Foundries that run cold-chamber die casting machines of 250 to 440 t must spray the die with release agent and blow it dry after every shot, without anyone reaching between hot die halves. We want a two-axis servo die casting spray robot that stands on the fixed platen, treats both halves at once and parks without dripping into the die. It works in hot agent mist, one shot a minute, three shifts. Foundry staff must be able to aim each nozzle and set its dose by hand. Dealers install and service it, so wearing parts should come from general catalogues. Larger sizes will follow.

We build 360 a year. Works cost should stay near US$9,000, with at most US$15,000 of tooling for this size. Our shop and its suppliers offer iron and aluminium casting, plastics moulding, gear cutting, grinding, extrusion, welding, sheet work, turning, milling, forging, painting and plating.

| Need | Target or limit |
|---|---|
| Spray head | 8 nozzles a side; up to 20 kg; at most 360 mm wide and 170 mm thick |
| Spray path | vertical, 325 mm in front of the seat's edge, from seat level until the lowest nozzles are 550 mm below it |
| Full swing, in or out | 1.2 s at most in a wide-open die; the vertical path may be slower |
| Parked height | 1,600 mm above the seat |
| Mass | 350 kg, lifted by one hook |
| Platen seat | 800 x 360 mm, for M16 bolts: front pair 22 mm from the edge, 130 to 200 mm apart; second pair 95 to 130 mm behind, 168 mm apart |
| Supplies | 415 V three-phase, 3 kW of drives; air at 6 bar by G1 and G3/8; agent by G3/8 |
| Safety | IEC 60204-1; the arm stays up without power; a two-channel "clear of the die" signal |

The designer's answer:

**1. One swing instead of two long strokes**

The head must go from a parked place over the robot to a line 325 mm in front of the seat, and more than 550 mm below it. A vertical ram on a horizontal slide would need strokes of about 890 and 510 mm, with all that guideway in agent mist. An arm of 760 mm that swings 90 degrees covers both with one sealed rotary drive. It lowers the head 890 mm and puts the lower nozzle row 626 mm below the seat.

The arm alone draws an arc. From the moment the head's lowest point passes seat level, the arc drifts 760 x (1 - cos 43.3°) = 207 mm. With a head 150 mm thick, the die would have to open about 360 mm. A slide with 250 mm of working stroke takes the drift out. The vertical line can then lie 304 to 347 mm in front of the base.

**2. Keeping the head upright with no third motor**

On a plain arm the head would turn 90 degrees. A wrist servo would correct that, but it adds a drive, and its cables would have to cross the moving arm. I use a second, passive link. Its pivots lie 203 mm from the drive link's, so frame, carrier and links form a parallelogram. Even at the parked buffer the links stand 32 degrees from the line where the parallelogram would lock.

**3. Arm loads and drive**

- Holding: carrier 17 kg, head 20 kg and about 11 kg for the far share of links and chain (estimates) give 48 x 9.81 x 0.76 = 358 N m with the arm level.
- Moving: 90 degrees in 1.0 s at 148 degrees/s needs 6.6 rad/s², so 48 x 0.76² x 6.6 = 183 N m more.
- Drive: a 2 kW, 9.55 N m servo on an 81:1 cycloidal reducer gives 620 N m at 80%. The reducer is rated at 412 N m, with 1,029 N m at peak. The sum of 541 N m occurs only while the arm speeds up or brakes.
- Power failure: the motor's 13.7 N m brake holds 13.7 x 81 = 1,110 N m at the arm, without losses. This spares a counterbalance.
- Motor service: the brake comes off with the motor. The parked arm leans 11 degrees forward, so 358 x sin 10.9° = 68 N m would then bring it and the head down. An M16 set screw with a locknut therefore sits in the drive upright, within reach of the housing's door. Before the motor is unscrewed, ten turns put its end about 9 mm into a hole in the hub, 116 mm from the axis. The weight loads it with 0.6 kN. If the drive is started with the lock in, peak torque gives 8.9 kN on a 15 mm lever, or about 560 MPa in the screw; its hardened steel takes over 1,000.
- Hub: six M14 screws on a 72 mm circle. At peak each carries 1,029 / 0.036 / 6 = 4.8 kN by friction. At a coefficient of 0.15 that needs 32 kN of preload; a class 8.8 screw gives about 50.

The reducer's own main bearings carry the drive link, so the arm needs no separate shaft.

**4. A short slide that takes the arm's torque**

Profile rails would need long milled seats. Two 38.1 mm hardened bars need only bored holes in two end plates. Four self-aligning ball bushings run on them, 87 mm apart along the slide. At peak arm torque each takes 1,029 / 0.087 / 2 = 5.9 kN, plus roughly 1.5 kN from weight and the head's overhang, against a 17 kN rating.

A 1 kW servo turns a 25 x 10 ball screw. Thrust is 2π x 3.18 / 0.010 x 0.9 = 1,800 N. Some 215 kg moves; reaching 350 mm/s in 0.1 s takes about 750 N. Two angular contact bearings at the motor end locate the screw. The front bearing floats 1 mm each way.

The eyebolt sits on the carriage, so if the robot tilted on the hook, a free base would roll along its bars and crush fingers. For every lift a yellow strap locks the slide at mid-stroke. At work it hangs by two M8 screws on the edge of the rear plate. For the lift its lower screw comes out, the strap turns up about the other, and the same screw ties it to the deck's edge. About 95 kg hang below the slide. Even with the robot on end they pull only 95 x 9.81 / 0.8 = 1.2 kN in the slanting strap, and each screw takes over 10 kN in shear.

**5. Welded frame and links**

An iron casting for the frame would use up tooling money on one size, and larger sizes follow. I weld two 31.75 mm uprights, 96.6 mm apart, to a 25.4 mm deck. The reducer's seat and the bushing blocks' seat under the deck are faced after welding. A longer arm then means longer tubes, not new patterns.

The drive link is 76.2 x 38.1 x 4.76 mm tube, deep side in the plane of the swing: about 60 MPa at peak torque. The guide link is 41.3 x 3.2 mm round tube.

The guide link's worst case is an emergency stop near the parked end. Peak torque gives 1,029 / (48 x 0.76²) = 37 rad/s², or 28 m/s² at the carrier. The head then pulls 20 x 28 x 0.73 / 0.11 = 3.7 kN in the guide link; with the carrier, about 4.5 kN. Each pivot has two sealed, greased ball bearings on a ground pin.

**6. Six hoses for sixteen nozzles**

A pair of hoses to every nozzle would mean 32 in the chain. Instead, spray air, blow air and agent each have one hose per die half. They feed galleries drilled in a 258 mm aluminium bar, from both ends and no deeper than ten diameters. End caps, sealed by an O-ring at each gallery, join the two rows.

Each brass nozzle has a 1.5 mm air jet, a hand-set needle, a check valve against drips and a swivel tip. Eight 1.5 mm holes a side blow the die dry. The O-rings are FKM, to stand the agent.

**7. Hoses and cables**

Both motors sit low on the carriage and base, so the moving chain carries hoses only. Its links stop at straight and bend one way, so the free span holds itself up. It is also the highest point, at about 1,410 mm. Three conduits take the carriage's cables over the slide to keyed sockets on the base.

**8. Ends of travel and the die signal**

Polyurethane buffers end the slide 16 mm past each end of its working stroke. Limit switches trip 3.5 mm past it, which leaves 12.5 mm to stop. Two more buffers stop the arm; shims take up welding error. A two-channel switch sees a block on the parked drive link and releases the die.

**How the pieces are made**

- Base, gussets, covers and lift strap: laser-cut, and folded where needed. Corners of boxes are welded.
- End plates, bushing blocks, manifold: milled from flat bar.
- Caps, spacers, eyes, pins: turned; pins are also ground.
- Links: sawn tube, welded in a fixture, then bored, so the 760 mm centres do not depend on the weld.
- Nozzle nuts and stems: turned from hexagon brass, which saves milling flats.
- Drip tray: folded 304 sheet, TIG-sealed.
- Bought: motors, reducer, ball screw, bushings, bearings, valves, chain, buffers, switches.

**Order of assembly**

1. Screw the bushing blocks and the nut block, with the screw, under the welded frame.
2. Fit bars and buffers to the rear plate, slide the carriage on, and close with the front plate and caps.
3. Dowel and screw the slide to the base; add side walls, lift strap, coupling and motor.
4. Fit reducer and adapter. Screw the input gear to the arm motor on the bench, then fit the motor.
5. Mount the drive link. Release the brake, swing to mid-stroke, set the brake, and screw in the arm's buffers with their shims.
6. Add the guide link, then the carrier with its near cheek. The pins line up the far cheek before it is screwed down.
7. Fit switches, tray, housings, the arm's lock screw and valves, then head, chain and hoses.

For service, the slide motor's cover slides off without leads, and grease nipples for the slide sit together on one wall. The arm's buffers must come out before the drive link.

**Check against the brief**

| Target | Verdict |
|---|---|
| Head | met: 8 nozzles a side, 324 of 360 mm over screw heads, 150 of 170 mm at the worst aim; holding 20 kg takes 358 of the rated 412 N m, moving it 541 of the 1,029 N m peak |
| Spray path | met: 626 mm deep for 550; 325 mm out, within 304 to 347; 207 of 250 mm of slide used |
| Swing in 1.2 s | 1.0 s by calculation; to be tested |
| Height 1,600 mm | met: about 1,410 mm |
| Mass 350 kg | met by estimate, about 310 kg with a 20 kg head; one M16 eyebolt, rated at 700 kg, with the slide strapped to the base |
| Platen seat | met: base 694 x 320 mm; crossed slots take the bolt ranges; the motor cover reaches 215 mm behind the seat, the chain about 460 mm with the arm up and the slide at the rear of its working stroke, and the arm motor's housing 252 mm beside the seat; ask the buyer whether that room is free |
| Supplies | met: 1 + 2 kW at 415 V; G1 and G3/8 inlets |
| Safety | the arm stays up: brake 1,110 N m against 358; lock screw for motor service and two-channel switch fitted; the stop circuit belongs in a separate control cabinet, which isn't in the model yet and has to be designed, then tested to IEC 60204-1 |
| Mist, three shifts | not shown: weld fatigue and bearing life at 1,440 shots a day have to be worked out, and the seals tested in mist |
| Cost, tooling | not costed: parts at 360 a year and welding fixtures need pricing before release; served by welded plate and tube, catalogue drives and no dedicated dies |
| No drips into the die | parked tips lie 113 to 262 mm behind the base's front edge, over a tray from 108 to 304 mm; drips during the swing to be tested |
| Setting by hand | dose: met by a knurled needle; aiming takes two spanners, and whether that counts is the buyer's to say |
| Catalogue wearing parts | met for bearings, seals, valves and buffers, all bought; missed for nozzle tips and needles, which must change to catalogue ones |

Weak spots: the slide's 350 mm/s makes the vertical part of the path last at least 207 / 350 = 0.6 s, which the brief allows. The bushings stand close together to keep the slide short. The slide has no holding brake; a risk assessment must settle before release whether its motor needs one. With no counterbalance, the motor carries the arm's weight whenever the arm stands still without its brake: at most 358 / 81 / 0.8 = 5.5 of its 9.55 N m.

design.py (build123d, millimetres) builds the pieces and their assembly, and ends with product, the parts list, where each made piece names the folder of its shop programs. Its other words: bodies: what moves as one, the first standing still; joins: how the copies of a body hold; joints: a tree, each at 0 in the pose drawn; stops: copies that meet at the end of a range; loops: pins that close a linkage; couples: gears, screws, belts and cables; cables: drawn only; order: each copy with the way it comes from, and how far; show: about six seconds of the product at work; stands: false if it is held, hung or bolted down; mounted: what a wall, door or bench holds; edge: stands at a table's edge; yearly: how many are made in a year; spec: the ratings, loads, sizes and flows of such a product; drives: what moves each axis; tools: tool points with their payload; unit: two parts of one bought reducer or screw; tolerances: datums, sizes and fits that matter, by piece. Part 1 of 4:

FILE: design.py
"""Two-axis servo die sprayer: a ball-screw slide carries a parallel-link arm with a 16-nozzle spray head.

x runs rearward from the front edge of the base plate, y across the slide, z up from the platen.
"""
import functools
import math
from collections import namedtuple

from build123d import *


PX, NX, PY, NY, PZ, NZ = (1, 0, 0), (-1, 0, 0), (0, 1, 0), (0, -1, 0), (0, 0, 1), (0, 0, -1)
SIDES = (-1, 1)
PITCH = {4: 0.7, 5: 0.8, 6: 1, 8: 1.25, 10: 1.5, 12: 1.75, 14: 2, 16: 2}
CLEAR = {4: 4.5, 5: 5.5, 6: 6.6, 8: 9, 10: 11, 12: 13.5, 14: 15.5}
G18, G38, G12, G1 = (9.728, 0.907), (16.662, 1.337), (20.955, 1.814), (33.249, 2.309)  # ISO 228 pipe threads: diameter, pitch
THIN, TRAY_T, SHEET, STOUT = 1.52, 2.66, 3.04, 4.76  # sheet, plate, bar and tube have the nearest inch sizes
BEND_R = {THIN: 1.6, TRAY_T: 2.7, SHEET: 3, STOUT: 5}
CLINCH = {5: (6.4, 8.7, 2), 6: (8.7, 11, 4)}  # self-clinching nuts: shank, body, height
SEAM = 0.5  # gap at the welded corner of a folded box
LEAD_IN, HEAVY_LEAD_IN = 0.5, 1  # the larger is on the seats of the reducer
FACED = 1  # taken off the seats of a weldment after welding
RING_CORD, RING_SEAT = 1.5, 1.15  # O-rings and the depth of their seats

# Base and slide
BASE_W, BASE_T, BASE_CORNER = 320, 19.05, 8
SLOT_W, SLOT_L, SLOT_Y, SLOT_X = 18, 56, 84, (22, 133)  # slots for M16 platen bolts
END_T, END_H = 31.75, 101.6
MID, SLIDE_IN = 442, 440  # middle of the slide, and its length between the end plates
FRONT_IN, REAR_IN = MID - SLIDE_IN / 2, MID + SLIDE_IN / 2
FRONT_OUT, BASE_L = FRONT_IN - END_T, REAR_IN + END_T
AXIS_Z, BAR_Y = 70, 100
WALL_T, WALL_L = 19.05, SLIDE_IN - 0.6
NOSE_POCKET = (73, 10.5)  # round each bar in the end plates, so that a bushing and its clip touch nothing: diameter, depth
BAR_D, JOURNAL_D, JOURNAL_L = 38.1, 30, 20.5  # guide bars
BAR_L = SLIDE_IN + 2 * NOSE_POCKET[1]  # between their shoulders
BAR_CAP_D, BAR_CAP_T, BAR_CAP_EDGE = 57, 9, 3
SCREW_CAP_D, SCREW_CAP_T, SCREW_CAP_PCD = 76, 7, 62
TROUGH_DRAIN = (118, 12.7, 6)  # notches under the rear plate: y, width, height
BUSH_D, BUSH_L, CLIP_T, CLIP_D = 60.325, 76.2, 2, 57  # ball bushings of inch size 24
BLOCK_L, BLOCK_W, BLOCK_UNDER, BLOCK_HOLES, BLOCK_OUT = 57, 76.2, 38, (34, 28), 12  # the screws stand outward, clear of the uprights' welds
NUT_D, NUT_PCD, NUT_FLANGE, NUT_FLATS, NUT_BLOCK, NUT_BLOCK_HOLES = 40, 51, 12, 48, (38.1, 76.2, 33), (22, 44)  # SFU2510 ball nut
TUBE_GROOVE = (5.556, 14)  # two grease tubes cross the slide in the nut block's top: width, depth
SLIDE_BUFFER, POST_L, POST_HEX, POST_AT = (25, 25, 10), 35, 22.225, (24, 108)  # two buffers on posts at each end meet the nut block: diameter, height, stud
POST_STUD, POST_RELIEF = 12, (6.2, 2.5)
BUFFER_SQUEEZE = 7  # room left at the buffers; a crash at full speed and thrust takes 6
TRAVEL = SLIDE_IN / 2 - POST_L - SLIDE_BUFFER[1] - NUT_BLOCK[0] / 2  # to the buffers: half the working stroke of 250, and 16 of run-out
BUSH_X = SLIDE_IN / 2 - TRAVEL - BUFFER_SQUEEZE - BLOCK_L / 2
SCREW_D, SCREW_LEAD = 25, 10
B6204, B6205, B6004 = (20, 47, 14, 28.6), (25, 52, 15, 33.6), (20, 42, 12, 27)  # bore, outside, width, inner ring
FRONT_SEAT, REAR_SEAT, SCREW_WAY = 27.75, 25, 40  # bearing seats in the end plates
FRONT_FLOAT = 1  # room on each side of the front bearing's outer ring; the pair at the motor end alone locates the screw
MOUNT_W, MOUNT_L, MOUNT_FOOT, SHIM_T = 82.55, 81, 25, 0.3  # the shim is chosen to clamp the thrust bearings
COUPLING_X, CLAMP_SCREWS = 16, [(15, 7), (15, 43)]  # the coupling in the mount, and its clamp screws
Servo = namedtuple("Servo", "square flange spigot pcd hole shaft reach rotor body tail")
X_SERVO = Servo(80, 8, 70, 90, 6.6, 19, 37, 42, 125, 37)  # 1 kW, 80 mm frame
Y_SERVO = Servo(130, 12, 110, 145, 9, 22, 55, 74, 165, 51)  # 2 kW with brake, 130 mm frame
X_MOTOR_X = BASE_L + MOUNT_L
COVER_L, COVER_W, COVER_TOP, COVER_H = 321, 120, 123, 117
EAR_Z, EAR_H, EAR_Y, EAR_RELIEF = 34, 14, 76, 2
COVER_END, COVER_LOW = BASE_L + COVER_L, COVER_TOP - COVER_H
COVER_FLOOR_GAP = 1.5  # to the rear plate
COVER_LIP, COVER_RIM, COVER_DRAIN = 16, 42, 4  # the cover's lips and near wall lap the walls and the near rim of its floor
SOCKET_WALL, GLAND_WALL = COVER_END - SHEET, COVER_W / 2 - SHEET  # outsides of the floor's rear and far walls
X_PLUGS = ((-16, 108, 54, 20), (12, 146, 48, 16))  # the motor's keyed power and encoder plugs, on its near side: across, along, height, diameter
DOG_X, DOG_Z, DOG_W, DOG_FLAT, DOG_TAB, DOG_TOP, DOG_RAMP, DOG_SLOPE = 241, 81, 34, 49, 28, 120.5, 45, 18
DOG_SCREWS_Z, DOG_SET = (100, 111), 1.5  # a slot lets the gap to the switch be set

# Carriage and housings
DECK, DECK_T, DECK_X = 150, 25.4, (304, 752)
DECK_SEAT_L = 160  # the blocks stand in a milled channel under the deck
ARM_X, ARM_Z = 444, 272  # axis of the arm drive
UPRIGHT_T, UPRIGHT_X, UPRIGHT_TOP, GAP = 31.75, (308, 572), 486, 48.3  # GAP is half the room between the uprights
UPRIGHT_OUT = GAP + UPRIGHT_T
WINDOW_D, TIE_T, TIE_H = 110, 15.875, 44.45
EYEBOLT_X, EYEBOLT_NOTCH = 475, 38  # the robot is lifted by the drive upright, within 40 of its centre of mass
LIFT_STRAP, LIFT_STRAP_Z, LIFT_STRAP_WAY = (25.4, 6.35), 106, (40, 30)  # width and thickness, its upper screw, and the way from there to the deck's hole; for a lift it is turned up and locks the slide
ROOF, HOUSING_X, HOUSING_IN = 490, (304, UPRIGHT_X[1] + SHEET), 48.5
NEAR_OUT, MOTOR_BOX_END, MOTOR_FLOOR_IN = 136, 404, 90
BACK_Z, BACK_OPENING = (162, 484), 200  # the motor housing hangs on the drive upright by its back, whose screws face the door
HOUSING_LIFT = 9  # lifted by this, the near housing passes over the guard's screws
CABINET_X, CABINET_Y = (580, 733), (-62, 320)
CABINET_DRAIN = (620, 290)
RIM, STANDOFF, DOOR_GAP, TAPE = 25, 25, 5.4, (12, 8)  # door frame, its standoffs, the dark joint and its foam tape
DOOR_PLAY = 3  # the cabinet's door clears the deck and the shelf
GUARD_X, GUARD_L, GUARD_Y, GUARD_LOW, GUARD_SCREWS = 436, 266, (137, 226), 61, (-118, -85, -57, 0, 57, 85, 118)
TRAY_L, TRAY_W, TRAY_Z, TRAY_H, TRAY_LIP, TRAY_SCREW_PITCH = 196, 424, 123, 26, 20, 130
TRAY_DRAIN, DRAIN_D = (280, 190), 10  # a site hose takes the drips away
SWITCH_X, SWITCH_W, SWITCH_GAP, SWITCH_SCREWS_Z = (MID - 55, MID + 55), 40, 3, 130  # the slide's limit switches trip 3.5 past the working stroke
CABLE_WAY = (452, 12.7, 10, 100)  # groove in the deck: x, width, depth, inner end
GREASE_WAY, GREASE_WAY_D, GREASE_TUBE = (MID, 125), 20, 4  # five tubes lead to the ball nut and the bushings
HOSE_WAY = (662, 92, 92)  # opening under the chain hood: x, length, width
HOOD_X, HOOD_W, HOOD_H, HOOD_R, HOOD_FOOT = (588, 746), 116, 61, 50, 20
SHELF_X, SHELF_W, SHELF_T = (582, 1040), 124, 6.35
SHELF_TOP = ROOF + SHELF_T
SHELF_GUSSET = (144, 96)  # on the cabinet's near wall, under the shelf
PIPE_Y, PIPE_Z, PIPE_WAY, FILTER_X, FILTER_W = -103, 387, 19, 728, 48
HOME_X, HOME_Y, HOME_H, HOME_FOOT = 398, (66, 108), 82, 52  # bracket of the home switch, beside the chain's path
HOME_SWITCH_T, HOME_GAP = 15.5, 4
FLAG, FLAG_AT = (31.75, 25.4, 41), (280, -18)  # the switch sees this block on the drive link, and is out of range of both tubes

# Arm drive
RV_D, RV_PILOT, RV_PCD, RV_FLANGE, RV_BOLTS, RV_OUT, RV_OUT_PCD, RV_RATIO = 190, 160, 175, 16, 16, 105, 72, 81  # RV-40E faces
RV_REAR, OUT_RECESS, RV_SEAT_D = 6, 4, 194
RV_Y = UPRIGHT_OUT - FACED
ADAPTER_L, ADAPTER_FLANGE = 66, 16
GREASE_R, GREASE_ANGLES, GREASE_ROOM = 73, (90, 255), (150, 12)  # both grease plugs face the housing's door, one under the motor and one over it
ADAPTER_Y = RV_Y + RV_FLANGE
Y_MOTOR_Y = ADAPTER_Y + ADAPTER_L
GEAR_MOUTH, GEAR_TIP, GEAR_PLAY = -12, -106, 0.03  # the input gear's ends from the motor's flange; it slides onto the keyed shaft by hand (H7/h6)
GEAR_SCREW_M, SHAFT_TAP_L = 6, 20  # a screw through the gear draws the floor of its bore against the shaft's tapped end
Y_PLUGS = ((0, 110, 88, 26), (0, 192, 70, 26))  # power and encoder plugs of the motor: across, along, height, diameter
PARK, SWING, OVERRUN = -1.5, 90, (1.5, 2)  # parked, the arm stands further back than drawn, with all tips over the tray
ARM_ENDS = (PARK - OVERRUN[0], PARK + SWING + OVERRUN[1])
ARM_LOCK_R, ARM_LOCK_L, ARM_LOCK_HOLE = 116, 60, (17.5, 9)  # a set screw in the drive upright; it is turned into this hole in the parked hub before the motor comes off
STOP_BAR, STOP_START = 50.8, 84  # a block between the uprights carries both buffers: one meets the drive tube, one a lug on the flange
ARM_BUFFER, ARM_BUFFER_Y, STOP_LUG = (50, 30, 13), -7, (31.75, 66, 50.8)  # diameter, height and stud of a buffer
BUFFER_REACH = ARM_BUFFER[1] + THIN  # on none, one or two shims, chosen to leave 1.5 to 3 of air at the end of the swing whatever the welding leaves
CAM_SHAFT_D, CAM_BORE, CAM_T, CAM_R, CAM_LOBE, CAM_Y = 15.875, 16, 9.53, 25, 35, (-94, -109, -124)
CAM_ANGLES = (168 - PARK, 141, 168 - PARK - SWING)  # they signal the arm parked, entering the die, and fully down
CAM_BRACKET_X, CAM_SWITCH_X, CAM_STAGGER = 378, ARM_X - CAM_LOBE - 0.6, 7

# Links
LINK, LEAN = 760, 12.4
LINK_ANGLE = 90 + LEAN
OFFSET = (77, 188)  # from the drive link's pivots to the guide link's
DRIVE_W, DRIVE_T, DRIVE_WALL, DRIVE_START = 76.2, 38.1, 4.76, 52
HUB_D, HUB_T, TONGUE_W, TONGUE_L = 210, 19.05, 90, 135
GUIDE_D, GUIDE_WALL = 41.275, 3.175
CHEEK_T, EYE_W, CAP_T, PIN_L = 12.7, 88, 9, 122
CHEEK_OUT = GAP + CHEEK_T
PIVOT_SHIM = (20, 25, 0.5)  # each side of the lower guide pivot takes 0 to 1.2 of shims, chosen to let its cap seat and clamp the inner ring
LOW_CHEEK_T = CHEEK_T + PIVOT_SHIM[2]  # what the caps' pockets leave of the uprights
Pivot = namedtuple("Pivot", "bearing eye waist seat slot sleeve cap pcd")
MAIN = Pivot(B6205, 98, 46, 29, DRIVE_T + 0.4, 32, 62, 46)
GUIDE = Pivot(B6004, 62, 36, 22, GUIDE_D + 0.4, 26, 54, 39)

# Carrier and head
CARRIER_X, TUBE, TUBE_WALL, TUBE_R, CARRIER_L = 168, 76.2, 4.76, 6.35, 873
PAD_STOCK, PAD_LOW, PAD_SCREWS_Z = 9.53, 971, (1000, 1075, 1158, 1220)
PAD_T, PAD_DOWELS_Z, PAD_SUNK = PAD_STOCK - FACED, (1035, 1185), 3.5  # dowels place the near cheek, and the pins the far one
CHEEK_R, CHEEK_HEEL, WINDOW_R = 36, 310, 8
TOP_HOOD_H, TOP_HOOD_LAND = 75, 13
CLAMP_L, CLAMP_H, CLAMP_T, CLAMP_BARS = 40, 64, 15.88, (14, 8, 20)
HOSE_SLOT = (48, 92, 458)  # in the tube's sides: width, length, height
FOOT_W, FOOT_T, PORT_T = 230, 4.76, 9.53
FOOT_DRAINS, FOOT_DRAIN = ((0, 0), (22, -70), (22, 70)), (7.938, 3)  # grooves in the port plate drain the tube and both covers rearward
SHROUD_D, SHROUD_OUT, SHROUD_KNEE, SHROUD_TOP, SHROUD_TAB = 54, 110, 77, 173, 20
GUSSET_SNIPE = 5  # the gussets' inner corner clears the weld between tube and flange
MANIFOLD_L, MANIFOLD_T, MANIFOLD_Z, END_CAP_T = 258, 50, (230, 346), 29
NOZZLE_PITCH, ROWS, AGENT_DROP = 75, (260, 330), 16
BLOW_Z, BLOW_COUNT, BLOW_PITCH = 287, 8, 35  # dry blow holes between the rows
# Each die half has five galleries, drilled from both ends and no deeper than ten diameters: x from the middle, z
UPPER_D, UPPER_DEPTH, UPPER_GALLERIES = 10, 97, ((10, ROWS[1]), (15.5, ROWS[1] - AGENT_DROP))  # air and agent; they stop short of the middle, where the blow air comes down
LOWER_D, LOWER_DEPTH, LOWER_GALLERIES = 13, 130, ((14, BLOW_Z), (10, ROWS[0] + 1), (10, ROWS[0] - AGENT_DROP - 3))  # blow air, air and agent; they run right through
GALLERY_SEAT = 4  # the seat of a gallery's O-ring is so much wider than it
AIR_LINK, AGENT_LINK, LINK_PORTS = (6.5, 7.5), (11.5, 21), (8, 4.5)  # drillings in each end cap join the rows: x, distance from the seal face; their ports' diameters
FEEDS = ((14, 12), (17, 56), (10, 76))  # ports for the blow air, agent and spray air of one die half
AGENT_FEED = (19.5, 4.2)  # it passes outside the upper air gallery: x, diameter
AIR_HOSE, AGENT_HOSE, FEED_D = 10, 8, 8  # polyurethane hoses 10 x 7 and 8 x 5
JET_D = 1.5  # in each stem and each blow hole; eight take 740 Nl/min, and leave 4.6 of the site's 6 bar in their gallery
PORT_Z = MANIFOLD_Z[1] + PORT_T
FOOT_Z = PORT_Z + FOOT_T
CARRIER_TOP = FOOT_Z + CARRIER_L
PAD_X = CARRIER_X + TUBE / 2
NOZZLE_W, NOZZLE_LOW, NOZZLE_T, NEEDLE_Z, POCKET = 30, 31, 18, 12, (5.5, 7.5)
NOZZLE_DOWEL = (9, -24)  # the dowel keeps the body over its agent port
NEEDLE_M, NEEDLE_SEAT, NEEDLE_TAPER, NEEDLE_LIFT = (6, 0.5), 3, 3, 0.75  # thread, reamed seat, half angle; drawn a turn and a half open
NEEDLE_GLAND, GLAND_LEAD, NEEDLE_MOUTH = (8, 7.5), (9, 30), (0, -NOZZLE_LOW, NEEDLE_Z)  # the O-ring enters by a cone: its mouth and half angle
NEEDLE_GROOVE = (5.6, -5.75, -3.75)  # diameter and ends
STEM_M, STEM_IN, STEM_WAIST, STEM_HEX, STEM_HEX_H, UNION_M = 12, 10, 10.6, 19.05, 7, 18
BALL_R, BALL_Z, BALL_SEAT, TIP_TILT, TIP_L, TIP_KNOB, TIP_NECK, TIP_BORE = 7.5, 34, 7, 31, 12.5, 4.5, 3, 3.3
UNION_HEX, UNION_Z, UNION_LIP = 22.225, (27, 38.5), 6.75  # the lip is narrower than the seat, so the ball stays aimed as the nut turns
CHECK_VALVE = (POCKET[0] + 0.06, 7.3)  # keeps air out of the agent line and the nozzle from dripping

# Cable chain
CHAIN_PITCH, CHAIN_R, CHAIN_W, CHAIN_PLATE, CHAIN_PLAY, CHAIN_LID, CHAIN_NOTCH, CHAIN_PIN = 57.5, 27, 108, 4, 0.3, 3, 11.5, 18
CHAIN_START, CHAIN_BEND = (803, 524), (0, 45)  # the outer lids abut when it is straight, so it carries itself
CHAIN_HEADINGS = [0, 0, 0, 9, 41, 64, 83, 101, 121, 138, *[140] * 15, 174, 203, 230]
CHAIN_END_HEADING = 254

# Valves
AIR_BLOCK, AIR_BLOCK_AT, AIR_PORTS = (50.8, 200), (690, 114), (20, 65, 110, 155)
AGENT_BLOCK, AGENT_BLOCK_AT, AGENT_PORTS = (38.1, 112), (202, 310), (25, 75)
PILOT_BLOCK, PILOT_BLOCK_X, PILOT_PORTS, PILOT_SCREWS = (70, 44.45, 38.1), 497, (12, 50), (12, 40)  # either valve turns right round beside the other
AIR_SEAL, AGENT_SEAL, INLET_COLLAR = (33.9, 42.8, 3.25), (17.3, 23.8, 2), 6.5  # bonded seals G1 and G3/8: bore, outside, thickness
VALVE_SEAL, PILOT_SEAL, SPOT_FACE = (21.5, 28.6, 2.5), (10.4, 16, 2), 0.5  # bonded seals G1/2 and G1/8; each valve's seal lies in a spot face

# Sockets and conduits
Socket = namedtuple("Socket", "at shell thread poles")
SOCKETS = {"X power socket": Socket((-38, 89), 17, 16, 4), "X encoder socket": Socket((-38, 31), 12, 16, 8), "Y power socket": Socket((-4, 89), 23, 25, 8),
           "Y encoder socket": Socket((22, 60), 12, 16, 12), "Control socket": Socket((-4, 31), 27, 25, 26)}
SOCKET_IN, GLAND_M, GLAND_IN, GLAND_OUT, GLAND_BORE = 10, 25, 10, 34, 16
CONDUIT_D, CONDUIT_R, ELBOW_R, ELBOW_ANGLE, ELBOW_ENDS = 21, 120, 48, 45, (8, 22)


# ---------------------------------------------------------------- places

def polar(r, angle, about=(0, 0)):
    return about[0] + r * math.cos(math.radians(angle)), about[1] + r * math.sin(math.radians(angle))


def circle_of(pcd, count, first=0, about=(0, 0)):
    return [polar(pcd / 2, first + 360 * k / count, about) for k in range(count)]


def grid(a, b):
    return [(i * a / 2, j * b / 2) for i in SIDES for j in SIDES]


def facing(point, way, across=None):
    """A place whose z points along way."""
    return Plane(point, x_dir=across or (PY if abs(way[0]) > 0.9 else PX), z_dir=way).location


def flat(xz, y, angle=0):
    """A place in the plane of the arm: z points to -y, x is turned by angle."""
    c, s = polar(1, angle)
    return facing((xz[0], y, xz[1]), NY, (c, 0, s))


def at_y(points, y):
    return [(x, y, z) for x, z in points]


def at_x(points, x):
    return [(x, y, z) for y, z in points]


def at_z(points, z):
    return [(x, y, z) for x, y in points]


def seats(way, points):
    return [facing(p, way) for p in points]


def carried(places, offsets):
    return [p * o for p in places for o in offsets]


ARM = (ARM_X, ARM_Z)
ELBOW = polar(LINK, LINK_ANGLE, ARM)
GUIDE_LOW = (ARM_X + OFFSET[0], ARM_Z + OFFSET[1])
GUIDE_TOP = polar(LINK, LINK_ANGLE, GUIDE_LOW)
LINK_WAY = Vector(polar(1, LINK_ANGLE)[0], 0, polar(1, LINK_ANGLE)[1])
HUB_Y = DRIVE_T / 2 + HUB_T
CHAIN_PINS = [CHAIN_START]
for heading in CHAIN_HEADINGS:
    CHAIN_PINS.append(polar(CHAIN_PITCH, heading, CHAIN_PINS[-1]))

END_XS = (FRONT_IN - END_T / 2, REAR_IN + END_T / 2)
END_FEET = [[(x, s * y) for s in SIDES for y in (60, 135)] for x in END_XS]
END_DOWELS = [[(x, s * BAR_Y) for s in SIDES] for x in END_XS]
WALL_Y = (BASE_W - WALL_T) / 2
WALL_FEET = [[(MID + k * 120, s * WALL_Y) for k in (-1.5, -0.5, 0.5, 1.5)] for s in SIDES]
BARS = [(s * BAR_Y, AXIS_Z) for s in SIDES]
POSTS = [(s * POST_AT[0], POST_AT[1]) for s in SIDES]
SCREW_CAP_HOLES = circle_of(SCREW_CAP_PCD, 3, 90, (0, AXIS_Z))
X_MOTOR_HOLES = circle_of(X_SERVO.pcd, 4, 45, (0, AXIS_Z))
EARS = [(s * EAR_Y, AXIS_Z + k * EAR_Z) for s in SIDES for k in SIDES]
DOG_HOLES = [[(MID + s * (DOG_X - DOG_TAB / 2 + 2), z) for z in DOG_SCREWS_Z] for s in SIDES]
BLOCKS = [(MID + i * BUSH_X, j * BAR_Y) for i in SIDES for j in SIDES]
DECK_SEAT = DECK - DECK_T + FACED
BLOCK_MIDDLES = [(x, y + math.copysign(BLOCK_OUT, y)) for x, y in BLOCKS]
DECK_SCREWS = [(x + a, y + b) for x, y in BLOCK_MIDDLES for a, b in grid(*BLOCK_HOLES)] + [(MID + a, b) for a, b in grid(*NUT_BLOCK_HOLES)]
DECK_DOWELS = BLOCK_MIDDLES[::2]  # the near blocks are the datum; the others are tightened once the slide has been run through
DECK_HOLDS = [(MID + a, b) for a, b in grid(230, 250)]  # they hold the deck on the mill
COVER_FLOOR_HOLES = [(BASE_L + x, COVER_W / 2, COVER_TOP - 11) for x in (40, 200)], [(COVER_END, s * 24, COVER_TOP - 11) for s in SIDES]
NUT_X = MID - NUT_BLOCK[0] / 2
NUT_HOLES = [polar(NUT_PCD / 2, a + b) for a in (90, 270) for b in (-45, 0, 45)]
GUARD_HOLES = [(GUARD_X + x, -149) for x in GUARD_SCREWS]
TRAY_HOLES = [(k * TRAY_SCREW_PITCH, DECK - 10) for k in (-1, 0, 1)]
SWITCH_HOLES = [(x + s * 15, SWITCH_SCREWS_Z) for x in SWITCH_X for s in SIDES]
BACK_HOLES = [(x, z) for x in (340, 540) for z in (201, 390)]
CABINET_FEET = [(HOSE_WAY[0] + a, b) for a, b in grid(64, 48)] + [(x, 145) for x in (610, 640)]
HOUSING_HOLES = [(-72, z) for z in (200, 320, 450)]
RV_HOLES = circle_of(RV_PCD, RV_BOLTS, 180 / RV_BOLTS)
Y_MOTOR_HOLES = circle_of(Y_SERVO.pcd, 4, 45)
HUB_HOLES, HUB_DOWEL = circle_of(RV_OUT_PCD, 6, 30), (-RV_OUT_PCD / 2, 0)
STOP_FRAME = lambda y, turn=0: flat(ARM, y, LINK_ANGLE + ARM_ENDS[0] - turn)
STOP_BACK = DRIVE_W / 2 + BUFFER_REACH + STOP_BAR / 2
STOP_FACES = [(PY, (0, STOP_BAR / 2, -ARM_BUFFER_Y)), (NX, (-STOP_BAR / 2, 0, -ARM_BUFFER_Y))]
EYEBOLT = (EYEBOLT_X, GAP + UPRIGHT_T / 2, UPRIGHT_TOP)
STRAP_PITCH = math.hypot(*LIFT_STRAP_WAY)
STRAP_HOLES = [(END_XS[1], LIFT_STRAP_Z), (END_XS[1], LIFT_STRAP_Z - STRAP_PITCH)]
STRAP_DECK_HOLE = (END_XS[1] + LIFT_STRAP_WAY[0], LIFT_STRAP_Z + LIFT_STRAP_WAY[1])
ARM_LOCK = polar(ARM_LOCK_R, LINK_ANGLE + PARK, ARM)
CAM_BRACKET_HOLES = [(CAM_BRACKET_X - 26, ARM_Z + s * 14) for s in SIDES]
CAM_SWITCHES = [(y, ARM_Z + (-1) ** k * CAM_STAGGER) for k, y in enumerate(CAM_Y)]
GREASE_PORTS = [(*polar(GREASE_R, a), ADAPTER_L) for a in GREASE_ANGLES]
FILTER_HOLES = [(FILTER_X - 12, PIPE_Z + s * 10) for s in SIDES]
PILOT_HOLES = [(PILOT_BLOCK_X + x, PIPE_Z + 12) for x in PILOT_SCREWS]
PILOT_MOUTHS = [(PILOT_BLOCK_X + x, PIPE_Y, PIPE_Z - PILOT_BLOCK[2] / 2) for x in PILOT_PORTS]
NEAR_STRIP, MAIN_STRIP, STRIP_L = (390, 400), (20, 260), 110
NEAR_STRIP_HOLES = [(NEAR_STRIP[0] + s * (STRIP_L / 2 - 7), NEAR_STRIP[1]) for s in SIDES]
MAIN_STRIP_HOLES = [(MAIN_STRIP[0] + s * (STRIP_L / 2 - 7), MAIN_STRIP[1]) for s in SIDES]
UPRIGHT_WAY, CABINET_WAYS = (557, 420), [(-12, 420), (150, 456)]  # cable holes
GLAND_Y = 365  # conduits and grease nipples on the motor housing's rear wall
GLANDS, NIPPLES = [(GLAND_Y, 456 - 44 * k) for k in range(3)], [(GLAND_Y, 190 + 22 * k) for k in range(5)]
TRAILING = ("Y power socket", "Y encoder socket", "Control socket")
BASE_GLANDS = [(SOCKET_WALL - back, SOCKETS[name].at[1]) for name, back in zip(TRAILING, (69, 42, 69))]
EARTH_STUD, COVER_STUD, EARTH_WASHER_T = (GLAND_Y, 322), (-40, 60), 0.7
HOME_HOLES = [(HOME_X + x, HOME_Y[1] - 7) for x in (26, 44)]
HOME_SWITCH = (HOME_Y[0] + 8, ROOF + 58)
HOME_SWITCH_HOLES = [(HOME_SWITCH[0], HOME_SWITCH[1] + s * 9) for s in SIDES]
HOME_WAY = (HOME_X + 30, HOME_Y[1] + 31)
SHELF_HOLES = [(HOSE_WAY[0] + a, b) for a, b in grid(116, 60)]
HOOD_HOLES = [(x, s * (HOOD_W / 2 + HOOD_FOOT - 7)) for x in (620, 726) for s in SIDES]
CHAIN_FOOT_HOLES = [(CHAIN_START[0] - 35, s * (CHAIN_W / 2 - 6)) for s in SIDES]
AIR_Z = DECK + SHEET + AIR_BLOCK[0] / 2
AIR_FEET = [(AIR_BLOCK_AT[0] + s * 19, AIR_BLOCK_AT[1] + y) for s, y in ((-1, 88), (1, 132))]
AGENT_BLOCK_X = CABINET_X[0] + SHEET + AGENT_BLOCK[0] / 2
AGENT_FEET = [(AGENT_BLOCK_AT[0] + y, AGENT_BLOCK_AT[1] - 12) for y in (12, 88)]
PAD_HOLES = [(s * (GAP + CHEEK_T / 2), z) for s in SIDES for z in PAD_SCREWS_Z]
PAD_DOWELS = [(-GAP - CHEEK_T / 2, z) for z in PAD_DOWELS_Z]
CLAMP_HOLES = [(PAD_X - CLAMP_L + 7, CARRIER_TOP - CLAMP_H + 12), (PAD_X - 16, CARRIER_TOP - 11)]
TOP_HOOD_X = CARRIER_X - TUBE / 2 - 1
TOP_HOOD_HOLES = [(s * 45, CARRIER_TOP + z) for s in SIDES for z in (19, 42)]
FOOT_HOLES = [(CARRIER_X + i * 31.5, j * y) for i in SIDES for j in SIDES for y in (52, 88)]
SHROUD_HOLES = [(CARRIER_X + s * 18, FOOT_Z + SHROUD_TOP + SHROUD_TAB - 7) for s in SIDES]
PORT_PLATE_HOLES = [(CARRIER_X, s * y) for s in SIDES for y in (28, 106)]
PORTS = [(CARRIER_X + s * x, s * y) for s in SIDES for x, y in FEEDS]
BLOW_PORTS, AGENT_INS, SPRAY_PORTS = (PORTS[k::3] for k in range(3))
AGENT_FEEDS = [(CARRIER_X + s * AGENT_FEED[0], y) for s, (_, y) in zip(SIDES, AGENT_INS)]
BLOW_HOLES = [((k - (BLOW_COUNT - 1) / 2) * BLOW_PITCH, BLOW_Z) for k in range(BLOW_COUNT)]
UPPER_MOUTHS, LOWER_MOUTHS = ([(CARRIER_X + s * x, z) for s in SIDES for x, z in galleries] for galleries in (UPPER_GALLERIES, LOWER_GALLERIES))
LINK_MOUTHS = [(way, [(s * x, z - MANIFOLD_Z[0], off) for s in SIDES]) for way, (x, off), z in ((PY, AIR_LINK, MANIFOLD_Z[1]), (NY, AGENT_LINK, MANIFOLD_Z[0]))]
END_CAP_HOLES = [(CARRIER_X + s * 20.5, z) for s in SIDES for z in (ROWS[0] - 10, ROWS[1] + 10)]
NOZZLES = [((k - 1.5) * NOZZLE_PITCH, z) for z in ROWS for k in range(4)]

MOTOR_DOOR = (HOUSING_X[1] - HOUSING_X[0], ROOF - DECK)
CABINET_DOOR = (CABINET_Y[1] - CABINET_Y[0], ROOF - DECK)
MOTOR_OPENING = facing((sum(HOUSING_X) / 2, MOTOR_BOX_END, (DECK + ROOF) / 2), PY)
CABINET_OPENING = facing((CABINET_X[1], sum(CABINET_Y) / 2, (DECK + ROOF) / 2), PX)
DOOR_ON_FRAME = Pos(0, 0, STANDOFF + SHEET) * Rot(180, 0, 0)
SCREW_AXIS = lambda x: facing((x, 0, AXIS_Z), PX)
FRONT_BEARING_X, REAR_BEARING_X = FRONT_OUT + FRONT_SEAT - FRONT_FLOAT - B6204[2], BASE_L - REAR_SEAT
NOZZLE_AT = [facing((CARRIER_X + s * MANIFOLD_T / 2, y, z), (s, 0, 0), (0, s, 0)) for s in SIDES for y, z in NOZZLES]
MAIN_AT, GUIDE_AT = [flat(ELBOW, 0, LINK_ANGLE)], [flat(p, 0, 90 - LEAN) for p in (GUIDE_LOW, GUIDE_TOP)]
BOTH_ENDS = lambda z: [Pos(0, 0, z), Rot(180, 0, 0) * Pos(0, 0, z)]
AIR_BLOCK_PLACE = Pos(*AIR_BLOCK_AT, AIR_Z)
AGENT_BLOCK_PLACE = Pos(AGENT_BLOCK_X, *AGENT_BLOCK_AT)


def door_holes(size):
    return grid(size[0] - RIM - 10, size[1] - 100)


AT = {
    "Base plate": [Location()],
    "Front plate": [SCREW_AXIS(FRONT_OUT)],
    "Rear plate": [SCREW_AXIS(REAR_IN)],
    "Side wall": [Pos(MID, s * WALL_Y, BASE_T) for s in SIDES],
    "Guide bar": seats(PX, at_x(BARS, MID - BAR_L / 2)),
    "Bar cap": seats(NX, at_x(BARS, FRONT_OUT)) + seats(PX, at_x(BARS, BASE_L)),
    "Buffer post": seats(PX, at_x(POSTS, FRONT_IN)) + seats(NX, at_x(POSTS, REAR_IN)),
    "Screw cap": [facing((FRONT_OUT, 0, AXIS_Z), NX, NY)],
    "Ball screw": [SCREW_AXIS(MID)],
    "Ball nut": [SCREW_AXIS(NUT_X)],
    "Front bearing": [SCREW_AXIS(FRONT_BEARING_X)],
    "Thrust bearing": [SCREW_AXIS(REAR_BEARING_X + k * B6204[2]) for k in range(2)],
    "Locknut": [SCREW_AXIS(REAR_BEARING_X + 2 * B6204[2])],
    "Bearing shim": [SCREW_AXIS(REAR_BEARING_X + 2 * B6204[2])],
    "Coupling": [SCREW_AXIS(BASE_L + COUPLING_X)],
    "Motor mount": [SCREW_AXIS(BASE_L)],
    "X motor": [facing((X_MOTOR_X, 0, AXIS_Z), PX, NZ)],
    "Motor cover": [Pos(BASE_L, 0, COVER_TOP)],
    "Cover floor": [Pos(BASE_L, 0, COVER_LOW)],
    "Front dog": [Pos(MID - DOG_X, -BASE_W / 2, DOG_Z)],
    "Rear dog": [Pos(MID + DOG_X, -BASE_W / 2, DOG_Z)],
    "Lift strap": [facing((END_XS[1], BASE_W / 2, LIFT_STRAP_Z - STRAP_PITCH / 2), PY, PZ)],
    "Bushing block": [facing((x, y, AXIS_Z), *((PX, PY) if y < 0 else (NX, NY))) for x, y in BLOCKS],
    "Nut block": [SCREW_AXIS(MID)],
    "Carriage plate": [Pos(sum(DECK_X) / 2, 0, DECK)],
    "Drive upright": [flat(ARM, UPRIGHT_OUT)],
    "Near upright": [flat(ARM, -GAP)],
    "Frame tie": [facing((UPRIGHT_X[1], 0, z), NX) for z in (DECK + TIE_H / 2, UPRIGHT_TOP - TIE_H / 2)],
    "Stop block": [STOP_FRAME(0) * Pos(STOP_START + STOP_BAR / 2, -STOP_BACK)],
    "Lifting eye": seats(PZ, [EYEBOLT]),
    "Reducer": [facing((ARM_X, RV_Y, ARM_Z), PY)],
    "Reducer output": [flat(ARM, HUB_Y - OUT_RECESS, LINK_ANGLE)],
    "Motor adapter": [facing((ARM_X, ADAPTER_Y, ARM_Z), PY)],
    "Y motor": [facing((ARM_X, Y_MOTOR_Y, ARM_Z), PY)],
    "Arm flange": [flat(ARM, HUB_Y, LINK_ANGLE)],
    "Stop lug": [STOP_FRAME(DRIVE_T / 2, ARM_ENDS[1]) * Pos(STOP_START - BUFFER_REACH - STOP_LUG[0] / 2, STOP_LUG[1] / 2 - STOP_BACK - ARM_BUFFER[0] / 2)],
    "Drive tube": [flat(ARM, 0, LINK_ANGLE) * Pos(DRIVE_START, 0, 0)],
    "Home flag": [flat(ARM, DRIVE_T / 2 + FLAG[2], LINK_ANGLE) * Pos(FLAG_AT)],
    "Drive eye": MAIN_AT,
    "Guide tube": [flat(GUIDE_LOW, 0, LINK_ANGLE) * Pos(GUIDE.seat, 0, 0)],
    "Guide eye": [flat(GUIDE_LOW, 0, LINK_ANGLE + 180), flat(GUIDE_TOP, 0, LINK_ANGLE)],
    "Main bearing": carried(MAIN_AT, BOTH_ENDS(EYE_W / 2 - B6205[2])),
    "Guide bearing": carried(GUIDE_AT, BOTH_ENDS(EYE_W / 2 - B6004[2])),
    "Main pin": MAIN_AT,
    "Guide pin": GUIDE_AT,
    "Main cap": carried(MAIN_AT, BOTH_ENDS(CHEEK_OUT)),
    "Guide cap": carried(GUIDE_AT[:1], BOTH_ENDS(GAP + LOW_CHEEK_T)) + carried(GUIDE_AT[1:], BOTH_ENDS(CHEEK_OUT)),
    "Pivot shim": carried(GUIDE_AT[:1], BOTH_ENDS(EYE_W / 2)),
    "Cam shaft": [flat(ARM, DRIVE_T / 2)],
    "Cam": [flat(ARM, y + CAM_T / 2, a) for y, a in zip(CAM_Y, CAM_ANGLES)],
    "Cam bracket": [flat((CAM_BRACKET_X, ARM_Z), -UPRIGHT_OUT)],
    "Cam switch": seats(PX, at_x(CAM_SWITCHES, CAM_SWITCH_X)),
    "Pivot bracket": [flat(ELBOW, y) for y in (-GAP, CHEEK_OUT)],
    "Carrier tube": [Pos(CARRIER_X, 0, FOOT_Z)],
    "Carrier pad": [facing((PAD_X, 0, PAD_LOW), PX)],
    "Foot flange": [Pos(CARRIER_X, 0, PORT_Z)],
    "Top hood": [facing((TOP_HOOD_X, 0, CARRIER_TOP), PX)],
    "Side clamp": [flat((PAD_X, CARRIER_TOP - 1), -TUBE / 2)],
    "Foot cover": [facing((CARRIER_X, s * SHROUD_OUT, FOOT_Z), (0, -s, 0), (s, 0, 0)) for s in SIDES],
    "Port plate": [Pos(CARRIER_X, 0, MANIFOLD_Z[1])],
    "Manifold": [Pos(CARRIER_X, 0, MANIFOLD_Z[0])],
    "End cap": [facing((CARRIER_X, s * MANIFOLD_L / 2, MANIFOLD_Z[0]), (0, s, 0), (-s, 0, 0)) for s in SIDES],
    **{f"{name} gallery O-ring": [p for s in SIDES for p in seats((0, s, 0), at_y(mouths, s * (MANIFOLD_L - RING_SEAT) / 2))] for name, mouths in (("Upper", UPPER_MOUTHS), ("Lower", LOWER_MOUTHS))},
    "Air fitting": seats(PZ, at_z(SPRAY_PORTS + BLOW_PORTS, PORT_Z)),
    "Agent fitting": seats(PZ, at_z(AGENT_INS, PORT_Z)),
    "Nozzle body": NOZZLE_AT,
    "Nozzle tip": carried(NOZZLE_AT, [Pos(0, 0, BALL_Z) * Rot(TIP_TILT, 0, 0)]),
    "Nozzle nut": carried(NOZZLE_AT, [Pos(0, 0, UNION_Z[0])]),
    "Nozzle needle": carried(NOZZLE_AT, [facing(NEEDLE_MOUTH, NY)]),
    "Check valve": carried(NOZZLE_AT, [Pos(0, -AGENT_DROP, POCKET[1] - CHECK_VALVE[1])]),
    "Stem O-ring": carried(NOZZLE_AT, [Pos(0, 0, RING_SEAT / 2), Pos(0, 0, NOZZLE_T - RING_SEAT / 2)]),
    "Needle O-ring": carried(NOZZLE_AT, [facing(NEEDLE_MOUTH, NY) * Pos(0, 0, sum(NEEDLE_GROOVE[1:]) / 2)]),
    "Agent O-ring": carried(NOZZLE_AT, [Pos(0, -AGENT_DROP, RING_SEAT / 2)]),
    "Port O-ring": seats(PZ, at_z(PORTS, MANIFOLD_Z[1] + RING_SEAT / 2)),
    "Reducer O-ring": seats(PY, at_y([ARM], ADAPTER_Y + RING_SEAT / 2)),
    "Motor O-ring": seats(PY, at_y([ARM], Y_MOTOR_Y - RING_SEAT / 2)),
    "Drip tray": [Pos(DECK_X[0] - TRAY_L / 2, 0, TRAY_Z)],
    "Drain tail": seats(NZ, at_z([TRAY_DRAIN], TRAY_Z)),
    "Switch guard": [Pos(GUARD_X, -GUARD_Y[1], DECK)],
    "Slide switch": [Pos(x, -BASE_W / 2, DOG_Z + SWITCH_GAP) for x in SWITCH_X],
    "Near housing": [facing((sum(HOUSING_X) / 2, -NEAR_OUT, (DECK + ROOF) / 2), PY, NX)],
    "Motor housing hood": [Pos(HOUSING_X[0], HOUSING_IN, ROOF)],
    "Motor housing floor": [Pos(HOUSING_X[1], HOUSING_IN, DECK)],
    "Motor housing back": [flat(ARM, UPRIGHT_OUT + SHEET)],
    "Motor door frame": [MOTOR_OPENING],
    "Motor door": [MOTOR_OPENING * DOOR_ON_FRAME],
    "Valve cabinet": [CABINET_OPENING * Pos(0, 0, CABINET_X[0] - CABINET_X[1])],
    "Cabinet door frame": [CABINET_OPENING],
    "Cabinet door": [CABINET_OPENING * DOOR_ON_FRAME],
    "Door standoff": [o * Pos(p) for o, size in ((MOTOR_OPENING, MOTOR_DOOR), (CABINET_OPENING, CABINET_DOOR)) for p in door_holes(size)],
    "Blind grommet": [facing((703, CABINET_Y[0], 250), NY)],
    "Home bracket": [Pos(HOME_X, sum(HOME_Y) / 2, ROOF)],
    "Home switch": [facing((HOME_X + STOUT, *HOME_SWITCH), PX)],
    "Chain shelf": [Pos(SHELF_X[0], 0, ROOF)],
    "Shelf gusset": [flat((CABINET_X[0] + SHEET + BEND_R[SHEET], ROOF), CABINET_Y[0])],
    "Chain hood": [Pos(HOOD_X[0], 0, SHELF_TOP)],
    "Chain foot": [flat(CHAIN_START, 0)],
    "Chain head": [flat(CHAIN_PINS[-1], 0)],
    "Chain link": [flat(p, 0, a) for p, a in zip(CHAIN_PINS, CHAIN_HEADINGS)],
    "Chain pin": [facing((x, s * CHAIN_W / 2, z), (0, s, 0)) for x, z in CHAIN_PINS for s in SIDES],
    "Air block": [AIR_BLOCK_PLACE],
    "Air valve seal": [AIR_BLOCK_PLACE * Pos(0, y, AIR_BLOCK[0] / 2 - SPOT_FACE) for y in AIR_PORTS],
    "Air inlet": [facing((AIR_BLOCK_AT[0], AIR_BLOCK_AT[1] + AIR_BLOCK[1], AIR_Z), PY)],
    "Agent block": [AGENT_BLOCK_PLACE],
    "Agent valve seal": [AGENT_BLOCK_PLACE * Pos(0, y, AGENT_BLOCK[0] / 2 - SPOT_FACE) for y in AGENT_PORTS],
    "Agent inlet": [facing((AGENT_BLOCK_X, AGENT_BLOCK_AT[0] + AGENT_BLOCK[1], AGENT_BLOCK_AT[1]), PY)],
    "Pilot block": [Pos(PILOT_BLOCK_X, -UPRIGHT_OUT, PIPE_Z)],
    "Pilot valve seal": carried(seats(NZ, PILOT_MOUTHS), [Pos(0, 0, -SPOT_FACE)]),
    "Air pipe": [facing((PILOT_BLOCK_X + PILOT_BLOCK[0], PIPE_Y, PIPE_Z), PX)],
    "Filter regulator": [Pos(FILTER_X, PIPE_Y, PIPE_Z)],
    "Gauge seal": [facing((FILTER_X, PIPE_Y - FILTER_W / 2, PIPE_Z), NY)],
    "Terminal strip": [flat(NEAR_STRIP, -UPRIGHT_OUT), facing((CABINET_X[0] + SHEET, *MAIN_STRIP), PX)],
    **{name: seats(PX, at_x([socket.at], SOCKET_WALL)) for name, socket in SOCKETS.items()},
    "Cable gland": seats(PX, at_x(GLANDS, HOUSING_X[1])),
    "Elbow gland": [facing(p, PY, PZ) for p in at_y(BASE_GLANDS, GLAND_WALL)],
    "Grease nipple": seats(PX, at_x(NIPPLES, HOUSING_X[1])),
    "Wall grommet": seats(NX, at_x(CABINET_WAYS, CABINET_X[0])) + seats(PX, at_x(CABINET_WAYS[1:], HOUSING_X[1])),
    "Roof grommet": seats(PZ, at_z([HOME_WAY], ROOF)),
    "Earth washer": seats(NX, [(UPRIGHT_X[1], *EARTH_STUD), (SOCKET_WALL - SHEET, *COVER_STUD)]),
}

# Standard fasteners: their catalogue names and seats
FASTENERS = {
    "End plate screw": ("ISO10642 M10x35", seats(NZ, at_z(sum(END_FEET, []), 0))),
    "End plate dowel": ("ISO2338 8x24", seats(PZ, at_z(sum(END_DOWELS, []), BASE_T - 14))),
    "Side wall screw": ("ISO10642 M6x30", seats(NZ, at_z(sum(WALL_FEET, []), 0))),
    "Bar screw": ("ISO4762 M12x35", carried(AT["Bar cap"], [Pos(0, 0, BAR_CAP_T)])),
    "Screw cap screw": ("ISO4762 M6x16", seats(NX, at_x(SCREW_CAP_HOLES, FRONT_OUT - SCREW_CAP_T))),
    "X motor screw": ("ISO4762 M6x100", seats(PX, at_x(X_MOTOR_HOLES, X_MOTOR_X + X_SERVO.flange))),
    "Cover screw": ("ISO7380 M5x10", seats(PX, at_x(EARS, BASE_L + SHEET))),
    "Cover floor screw": ("ISO7380 M4x8", seats(PY, COVER_FLOOR_HOLES[0]) + seats(PX, COVER_FLOOR_HOLES[1])),
    "Dog screw": ("ISO7380 M5x12", seats(NY, at_y(sum(DOG_HOLES, []), -BASE_W / 2 - STOUT))),
    "Lift strap screw": ("ISO7380 M8x16", seats(PY, at_y(STRAP_HOLES, BASE_W / 2 + LIFT_STRAP[1]))),
    "Ball nut screw": ("ISO4762 M6x25", carried(AT["Ball nut"], seats(NZ, at_z(NUT_HOLES, -NUT_FLANGE)))),
    "Deck screw": ("ISO4762 M8x30", seats(PZ, at_z(DECK_SCREWS, DECK - 9))),
    "Deck dowel": ("ISO2338 8x18", seats(PZ, at_z(DECK_DOWELS, DECK_SEAT - 10))),
    "Reducer screw": ("ISO4762 M8x50", carried(AT["Motor adapter"], seats(PZ, at_z(RV_HOLES, ADAPTER_FLANGE)))),
    "Y motor screw": ("ISO4762 M8x30", carried(AT["Y motor"], seats(PZ, at_z(Y_MOTOR_HOLES, Y_SERVO.flange)))),
    "Input gear screw": (f"ISO4762 M{GEAR_SCREW_M}x65", carried(AT["Y motor"], seats(NZ, [(0, 0, GEAR_TIP)]))),
    "Hub screw": ("ISO4762 M14x35", carried(AT["Arm flange"], seats(PZ, at_z(HUB_HOLES, HUB_T)))),
    "Hub dowel": ("ISO2338 8x18", carried(AT["Reducer output"], [Pos(*HUB_DOWEL, -10)])),
    "Main cap screw": ("ISO10642 M5x20", carried(AT["Main cap"], seats(PZ, at_z(circle_of(MAIN.pcd, 4), CAP_T)))),
    "Guide cap screw": ("ISO10642 M5x20", carried(AT["Guide cap"], seats(PZ, at_z(circle_of(GUIDE.pcd, 4), CAP_T)))),
    "Cam set screw": ("ISO4026 M5x16", carried(AT["Cam"], seats(NY, [(0, -CAM_SHAFT_D / 2 - 16, CAM_T / 2)]))),
    "Cam bracket screw": ("ISO7380 M6x12", seats(NY, at_y(CAM_BRACKET_HOLES, -UPRIGHT_OUT - SHEET))),
    "Cam switch nut": ("ISO4035 M8x1", [facing(p, PX, PZ) for p in at_x(CAM_SWITCHES, CAM_BRACKET_X + SHEET)]),
    "Pad screw": ("ISO7380 M6x20", seats(NX, at_x(PAD_HOLES, PAD_X + PAD_SUNK))),
    "Pad dowel": ("ISO2338 6x16", seats(PX, at_x(PAD_DOWELS, PAD_X))),
    "Side clamp screw": ("ISO10642 M4x20", seats(NY, at_y(CLAMP_HOLES, -TUBE / 2 - CLAMP_T))),
    "Foot screw": ("ISO4762 M5x12", seats(PZ, at_z(FOOT_HOLES, FOOT_Z))),
    "Foot cover screw": ("ISO7380 M4x6", [p for s in SIDES for p in seats((0, s, 0), at_y(SHROUD_HOLES, s * (TUBE / 2 + THIN)))]),
    "Port plate screw": ("ISO10642 M6x20", seats(PZ, at_z(PORT_PLATE_HOLES, PORT_Z))),
    "End cap screw": ("ISO4762 M4x40", [p for s in SIDES for p in seats((0, s, 0), at_y(END_CAP_HOLES, s * (MANIFOLD_L / 2 + END_CAP_T)))]),
    "Nozzle dowel": ("ISO2338 3x8", carried(NOZZLE_AT, [Pos(*NOZZLE_DOWEL, -3.5)])),
    "Tray screw": ("ISO4762 M10x16", seats(NX, at_x(TRAY_HOLES, DECK_X[0] - TRAY_T))),
    "Guard screw": ("ISO7380 M8x12", seats(PZ, at_z(GUARD_HOLES, DECK + SHEET))),
    "Slide switch screw": ("ISO4762 M4x35", seats(NY, at_y(SWITCH_HOLES, -BASE_W / 2 - 30))),
    "Housing screw": ("ISO7380 M6x12", seats(PX, at_x(HOUSING_HOLES, HOUSING_X[1]))),

    "Motor housing screw": ("ISO4762 M6x14", seats(PY, at_y(BACK_HOLES, UPRIGHT_OUT + SHEET))),
    "Arm lock screw": (f"ISO4026 M16x{ARM_LOCK_L}", seats(PY, at_y([ARM_LOCK], GAP + 0.5 + ARM_LOCK_L))),
    "Arm lock nut": ("ISO4035 M16", seats(PY, at_y([ARM_LOCK], UPRIGHT_OUT + SHEET))),
    "Cabinet screw": ("ISO7380 M6x12", seats(PZ, at_z(CABINET_FEET, DECK + SHEET))),
    "Door screw": ("ISO7380 M6x12", carried(AT["Door standoff"], [Pos(0, 0, STANDOFF + SHEET)])),
    "Home bracket screw": ("ISO7380 M5x10", seats(PZ, at_z(HOME_HOLES, ROOF + STOUT))),
    "Home bracket nut": ("CLINCH M5", seats(NZ, at_z(HOME_HOLES, ROOF - SHEET))),
    "Home switch screw": ("ISO4762 M4x20", seats(PX, at_x(HOME_SWITCH_HOLES, HOME_X + STOUT + HOME_SWITCH_T))),
    "Shelf screw": ("ISO7380 M6x16", seats(PZ, at_z(SHELF_HOLES, SHELF_TOP))),
    "Shelf nut": ("CLINCH M6", seats(NZ, at_z(SHELF_HOLES, ROOF - SHEET))),
    "Hood screw": ("ISO7380 M5x8", seats(PZ, at_z(HOOD_HOLES, SHELF_TOP + THIN))),
    "Chain foot screw": ("ISO10642 M5x16", seats(NZ, at_z(CHAIN_FOOT_HOLES, ROOF))),
    "Chain head screw": ("ISO7380 M4x10", seats(NX, at_x(TOP_HOOD_HOLES, TOP_HOOD_X))),
    "Air block screw": ("ISO7380 M6x12", seats(NZ, at_z(AIR_FEET, DECK))),
    "Agent block screw": ("ISO7380 M6x12", seats(NX, at_x(AGENT_FEET, CABINET_X[0]))),
    "Pilot block screw": ("ISO4762 M6x55", seats(NY, at_y(PILOT_HOLES, -UPRIGHT_OUT - PILOT_BLOCK[1]))),
    "Strip screw": ("ISO7380 M5x10", carried(AT["Terminal strip"], [Pos(s * (STRIP_L / 2 - 7), 0, 3) for s in SIDES])),
    "Strip nut": ("CLINCH M5", seats(NX, at_x(MAIN_STRIP_HOLES, CABINET_X[0]))),
    "Filter screw": ("ISO7380 M5x10", seats(PY, at_y(FILTER_HOLES, CABINET_Y[0] + SHEET))),
    "Nipple nut": ("ISO4035 M8x1", carried(AT["Grease nipple"], [Pos(0, 0, -4 - SHEET)])),
    "Earth screw": ("ISO7380 M6x12", carried(AT["Earth washer"], [facing((0, 0, -SHEET), NZ)])),
    "Earth nut": ("ISO4032 M6", carried(AT["Earth washer"], [Pos(0, 0, EARTH_WASHER_T)])),
}
AT.update({name: places for name, (_, places) in FASTENERS.items()})
for name in ("Front bearing", "Thrust bearing", "Main bearing", "Guide bearing"):
    AT[name + " inner"] = AT[name + " outer"] = AT[name]
for name, like in {"X rotor": "X motor", "Y rotor": "Y motor", "Input gear": "Y motor", "Ball bushing": "Bushing block", "Main spacer": "Main pin", "Guide spacer": "Guide pin",
                   "Nozzle stem": "Nozzle body", "Regulator knob": "Filter regulator", "Filter bowl": "Filter regulator", "Motor door seal": "Motor door frame", "Cabinet door seal": "Cabinet door frame",
                   "Air inlet seal": "Air inlet", "Agent inlet seal": "Agent inlet"}.items():
    AT[name] = AT[like]
for name, under, seal in (("Air valve", "Air valve seal", VALVE_SEAL), ("Agent valve", "Agent valve seal", AGENT_SEAL), ("Pilot valve", "Pilot valve seal", PILOT_SEAL), ("Pressure gauge", "Gauge seal", PILOT_SEAL)):
    AT[name] = carried(AT[under], [Pos(0, 0, seal[2])])
AT["Foot gusset"] = carried(AT["Foot cover"], seats(PX, [(x, 0, 0) for x in (-SHROUD_D / 2, SHROUD_D / 2 - THIN)]))
AT["Grease plug"] = carried(AT["Motor adapter"], seats(PZ, GREASE_PORTS))
AT["Link plug"] = carried(AT["End cap"], [p for way, mouths in LINK_MOUTHS for p in seats(way, mouths)])
AT["Bushing clip"] = carried(AT["Bushing block"], BOTH_ENDS(BLOCK_L / 2 + 0.05))
AT["Slide buffer"] = carried(AT["Buffer post"], [Pos(0, 0, POST_L)])
AT["Buffer shim"] = carried(AT["Stop block"], [facing(p, way) for way, p in STOP_FACES])
AT["Arm buffer"] = carried(AT["Buffer shim"], [Pos(0, 0, THIN)])
BLOCK_PORT, NUT_PORT = (BLOCK_W / 2, 0, 0), (NUT_FLATS / 2, 0, -NUT_FLANGE / 2)
AT["Grease elbow"], AT["Grease fitting"] = carried(AT["Bushing block"], seats(PX, [BLOCK_PORT])), carried(AT["Ball nut"], seats(PX, [NUT_PORT]))
SMALL_SOCKETS, LARGE_SOCKETS = ([name for name, socket in SOCKETS.items() if (socket.thread == GLAND_M) == large] for large in (False, True))
for name, held in (("Socket nut", SMALL_SOCKETS), ("Gland nut", ["Cable gland", "Elbow gland", *LARGE_SOCKETS])):
    AT[name] = carried([p for piece in held for p in AT[piece]], [Pos(0, 0, -SHEET) * Rot(180, 0, 0)])


# ---------------------------------------------------------------- holes

Holes = namedtuple("Holes", "kind d way points depth through pitch pilot")


def holes(kind, d, way, points, depth, through=False, pitch=None, pilot=None):
    """A row of like holes that open toward way. kind: drill, ream, tap, flat (counterbore), bore (H7 seat) or sink (for a countersunk screw of size d)."""
    if kind == "tap":
        pitch = pitch or PITCH[d]
        pilot = pilot or depth + 3 * pitch
    return Holes(kind, d, Vector(way), [Vector(p) for p in points], depth, through or kind == "sink", pitch, pilot or depth + 2 * (kind == "ream"))


def clear(m, way, points, depth):
    return holes("drill", CLEAR[m], way, points, depth, True)


def clinch_seats(m, way, points):
    return holes("ream", CLINCH[m][0], way, points, SHEET, True)


def pipe_tap(thread, way, points, depth, **more):
    return holes("tap", thread[0], way, points, depth, pitch=thread[1], **more)


def valve_ports(thread, seal, way, points, depth, pilot):
    return [pipe_tap(thread, way, points, depth, pilot=pilot), holes("flat", math.ceil(seal[1] + 0.5), way, points, SPOT_FACE)]


def on(name, *rows):
    """Rows given in the product's frame, as the first copy of that piece has them."""
    plane = Plane(AT[name][0])
    return [r._replace(way=plane.to_local_coords(plane.origin + r.way), points=[plane.to_local_coords(p) for p in r.points]) for r in rows]


def tap_drill(row):
    d = row.d - row.pitch
    return round(d + 0.01, 1) if d < 13 else round(2 * d) / 2


def sink_d(m):
    return round(2.24 * m + 0.2, 1)


def point_of(d):
    return d / 2 / math.tan(math.radians(59))


def hole_profile(row):
    r, deep = row.d / 2, row.depth
    if row.kind == "sink":
        rim, r = sink_d(row.d) / 2 - 0.1, CLEAR[row.d] / 2
        return [(rim, 0), (r, r - rim), (r, -deep), (0, -deep)]
    mouth = [(r + LEAD_IN, 0), (r, -LEAD_IN)] if row.kind == "bore" else [(r, 0)]
    if row.through or row.kind in ("flat", "bore"):
        return [*mouth, (r, -deep), (0, -deep)]
    if row.kind == "drill":
        return [*mouth, (r, -deep), (0, -deep - point_of(row.d))]
    core = tap_drill(row) if row.kind == "tap" else row.d - 0.2
    return [*mouth, (r, -deep), (core / 2, -deep), (core / 2, -row.pilot), (0, -row.pilot - point_of(core) * (core <= 25))]


def cap_holes(pivot, centre, angle, y):
    return at_y(circle_of(pivot.pcd, 4, angle, centre), y)


def low_pivot_holes(s):
    y, way = s * (GAP + LOW_CHEEK_T), (0, s, 0)
    return [holes("bore", GUIDE.sleeve, way, at_y([GUIDE_LOW], y), LOW_CHEEK_T, True), holes("tap", 5, way, cap_holes(GUIDE, GUIDE_LOW, -LEAN, y), LOW_CHEEK_T, True)]


def end_plate_holes(k):
    inward, face = (PX, NX)[k], (FRONT_IN, REAR_IN)[k]
    return [holes("tap", 10, NZ, at_z(END_FEET[k], BASE_T), 19), holes("ream", 8, NZ, at_z(END_DOWELS[k], BASE_T), 12), holes("tap", 5, NY, at_y(DOG_HOLES[k], -BASE_W / 2), 9),
            holes("flat", NOSE_POCKET[0], inward, at_x(BARS, face), NOSE_POCKET[1]), holes("tap", 8, inward, at_x(POSTS, face), POST_STUD + 2),
            holes("bore", JOURNAL_D, inward, at_x(BARS, MID + SIDES[k] * BAR_L / 2), END_T - NOSE_POCKET[1], True)]


def nozzle_ports(s):
    face, way = CARRIER_X + s * MANIFOLD_T / 2, (s, 0, 0)
    to = lambda gallery: MANIFOLD_T / 2 - gallery[0] - 2
    agent = [holes("drill", 3, way, [(face, y, z - AGENT_DROP) for y, z in NOZZLES if z == row], to(gallery)) for row, gallery in zip(ROWS, (LOWER_GALLERIES[2], UPPER_GALLERIES[1]))]
    return [holes("tap", STEM_M, way, at_x(NOZZLES, face), STEM_IN + 2, pitch=1, pilot=STEM_IN + 3.5), *agent,
            holes("drill", 3.2, way, [(face, y + s * NOZZLE_DOWEL[0], z + NOZZLE_DOWEL[1]) for y, z in NOZZLES], 4.5), holes("drill", JET_D, way, at_x(BLOW_HOLES, face), to(LOWER_GALLERIES[0]) - 2)]


def gallery_holes(s):
    end, way = s * MANIFOLD_L / 2, (0, s, 0)
    return [*(row for d, depth, mouths in ((UPPER_D, UPPER_DEPTH, UPPER_MOUTHS), (LOWER_D, LOWER_DEPTH, LOWER_MOUTHS))
              for row in (holes("drill", d, way, at_y(mouths, end), depth), holes("flat", d + GALLERY_SEAT, way, at_y(mouths, end), RING_SEAT))),
            holes("tap", 4, way, at_y(END_CAP_HOLES, end), 12.5)]
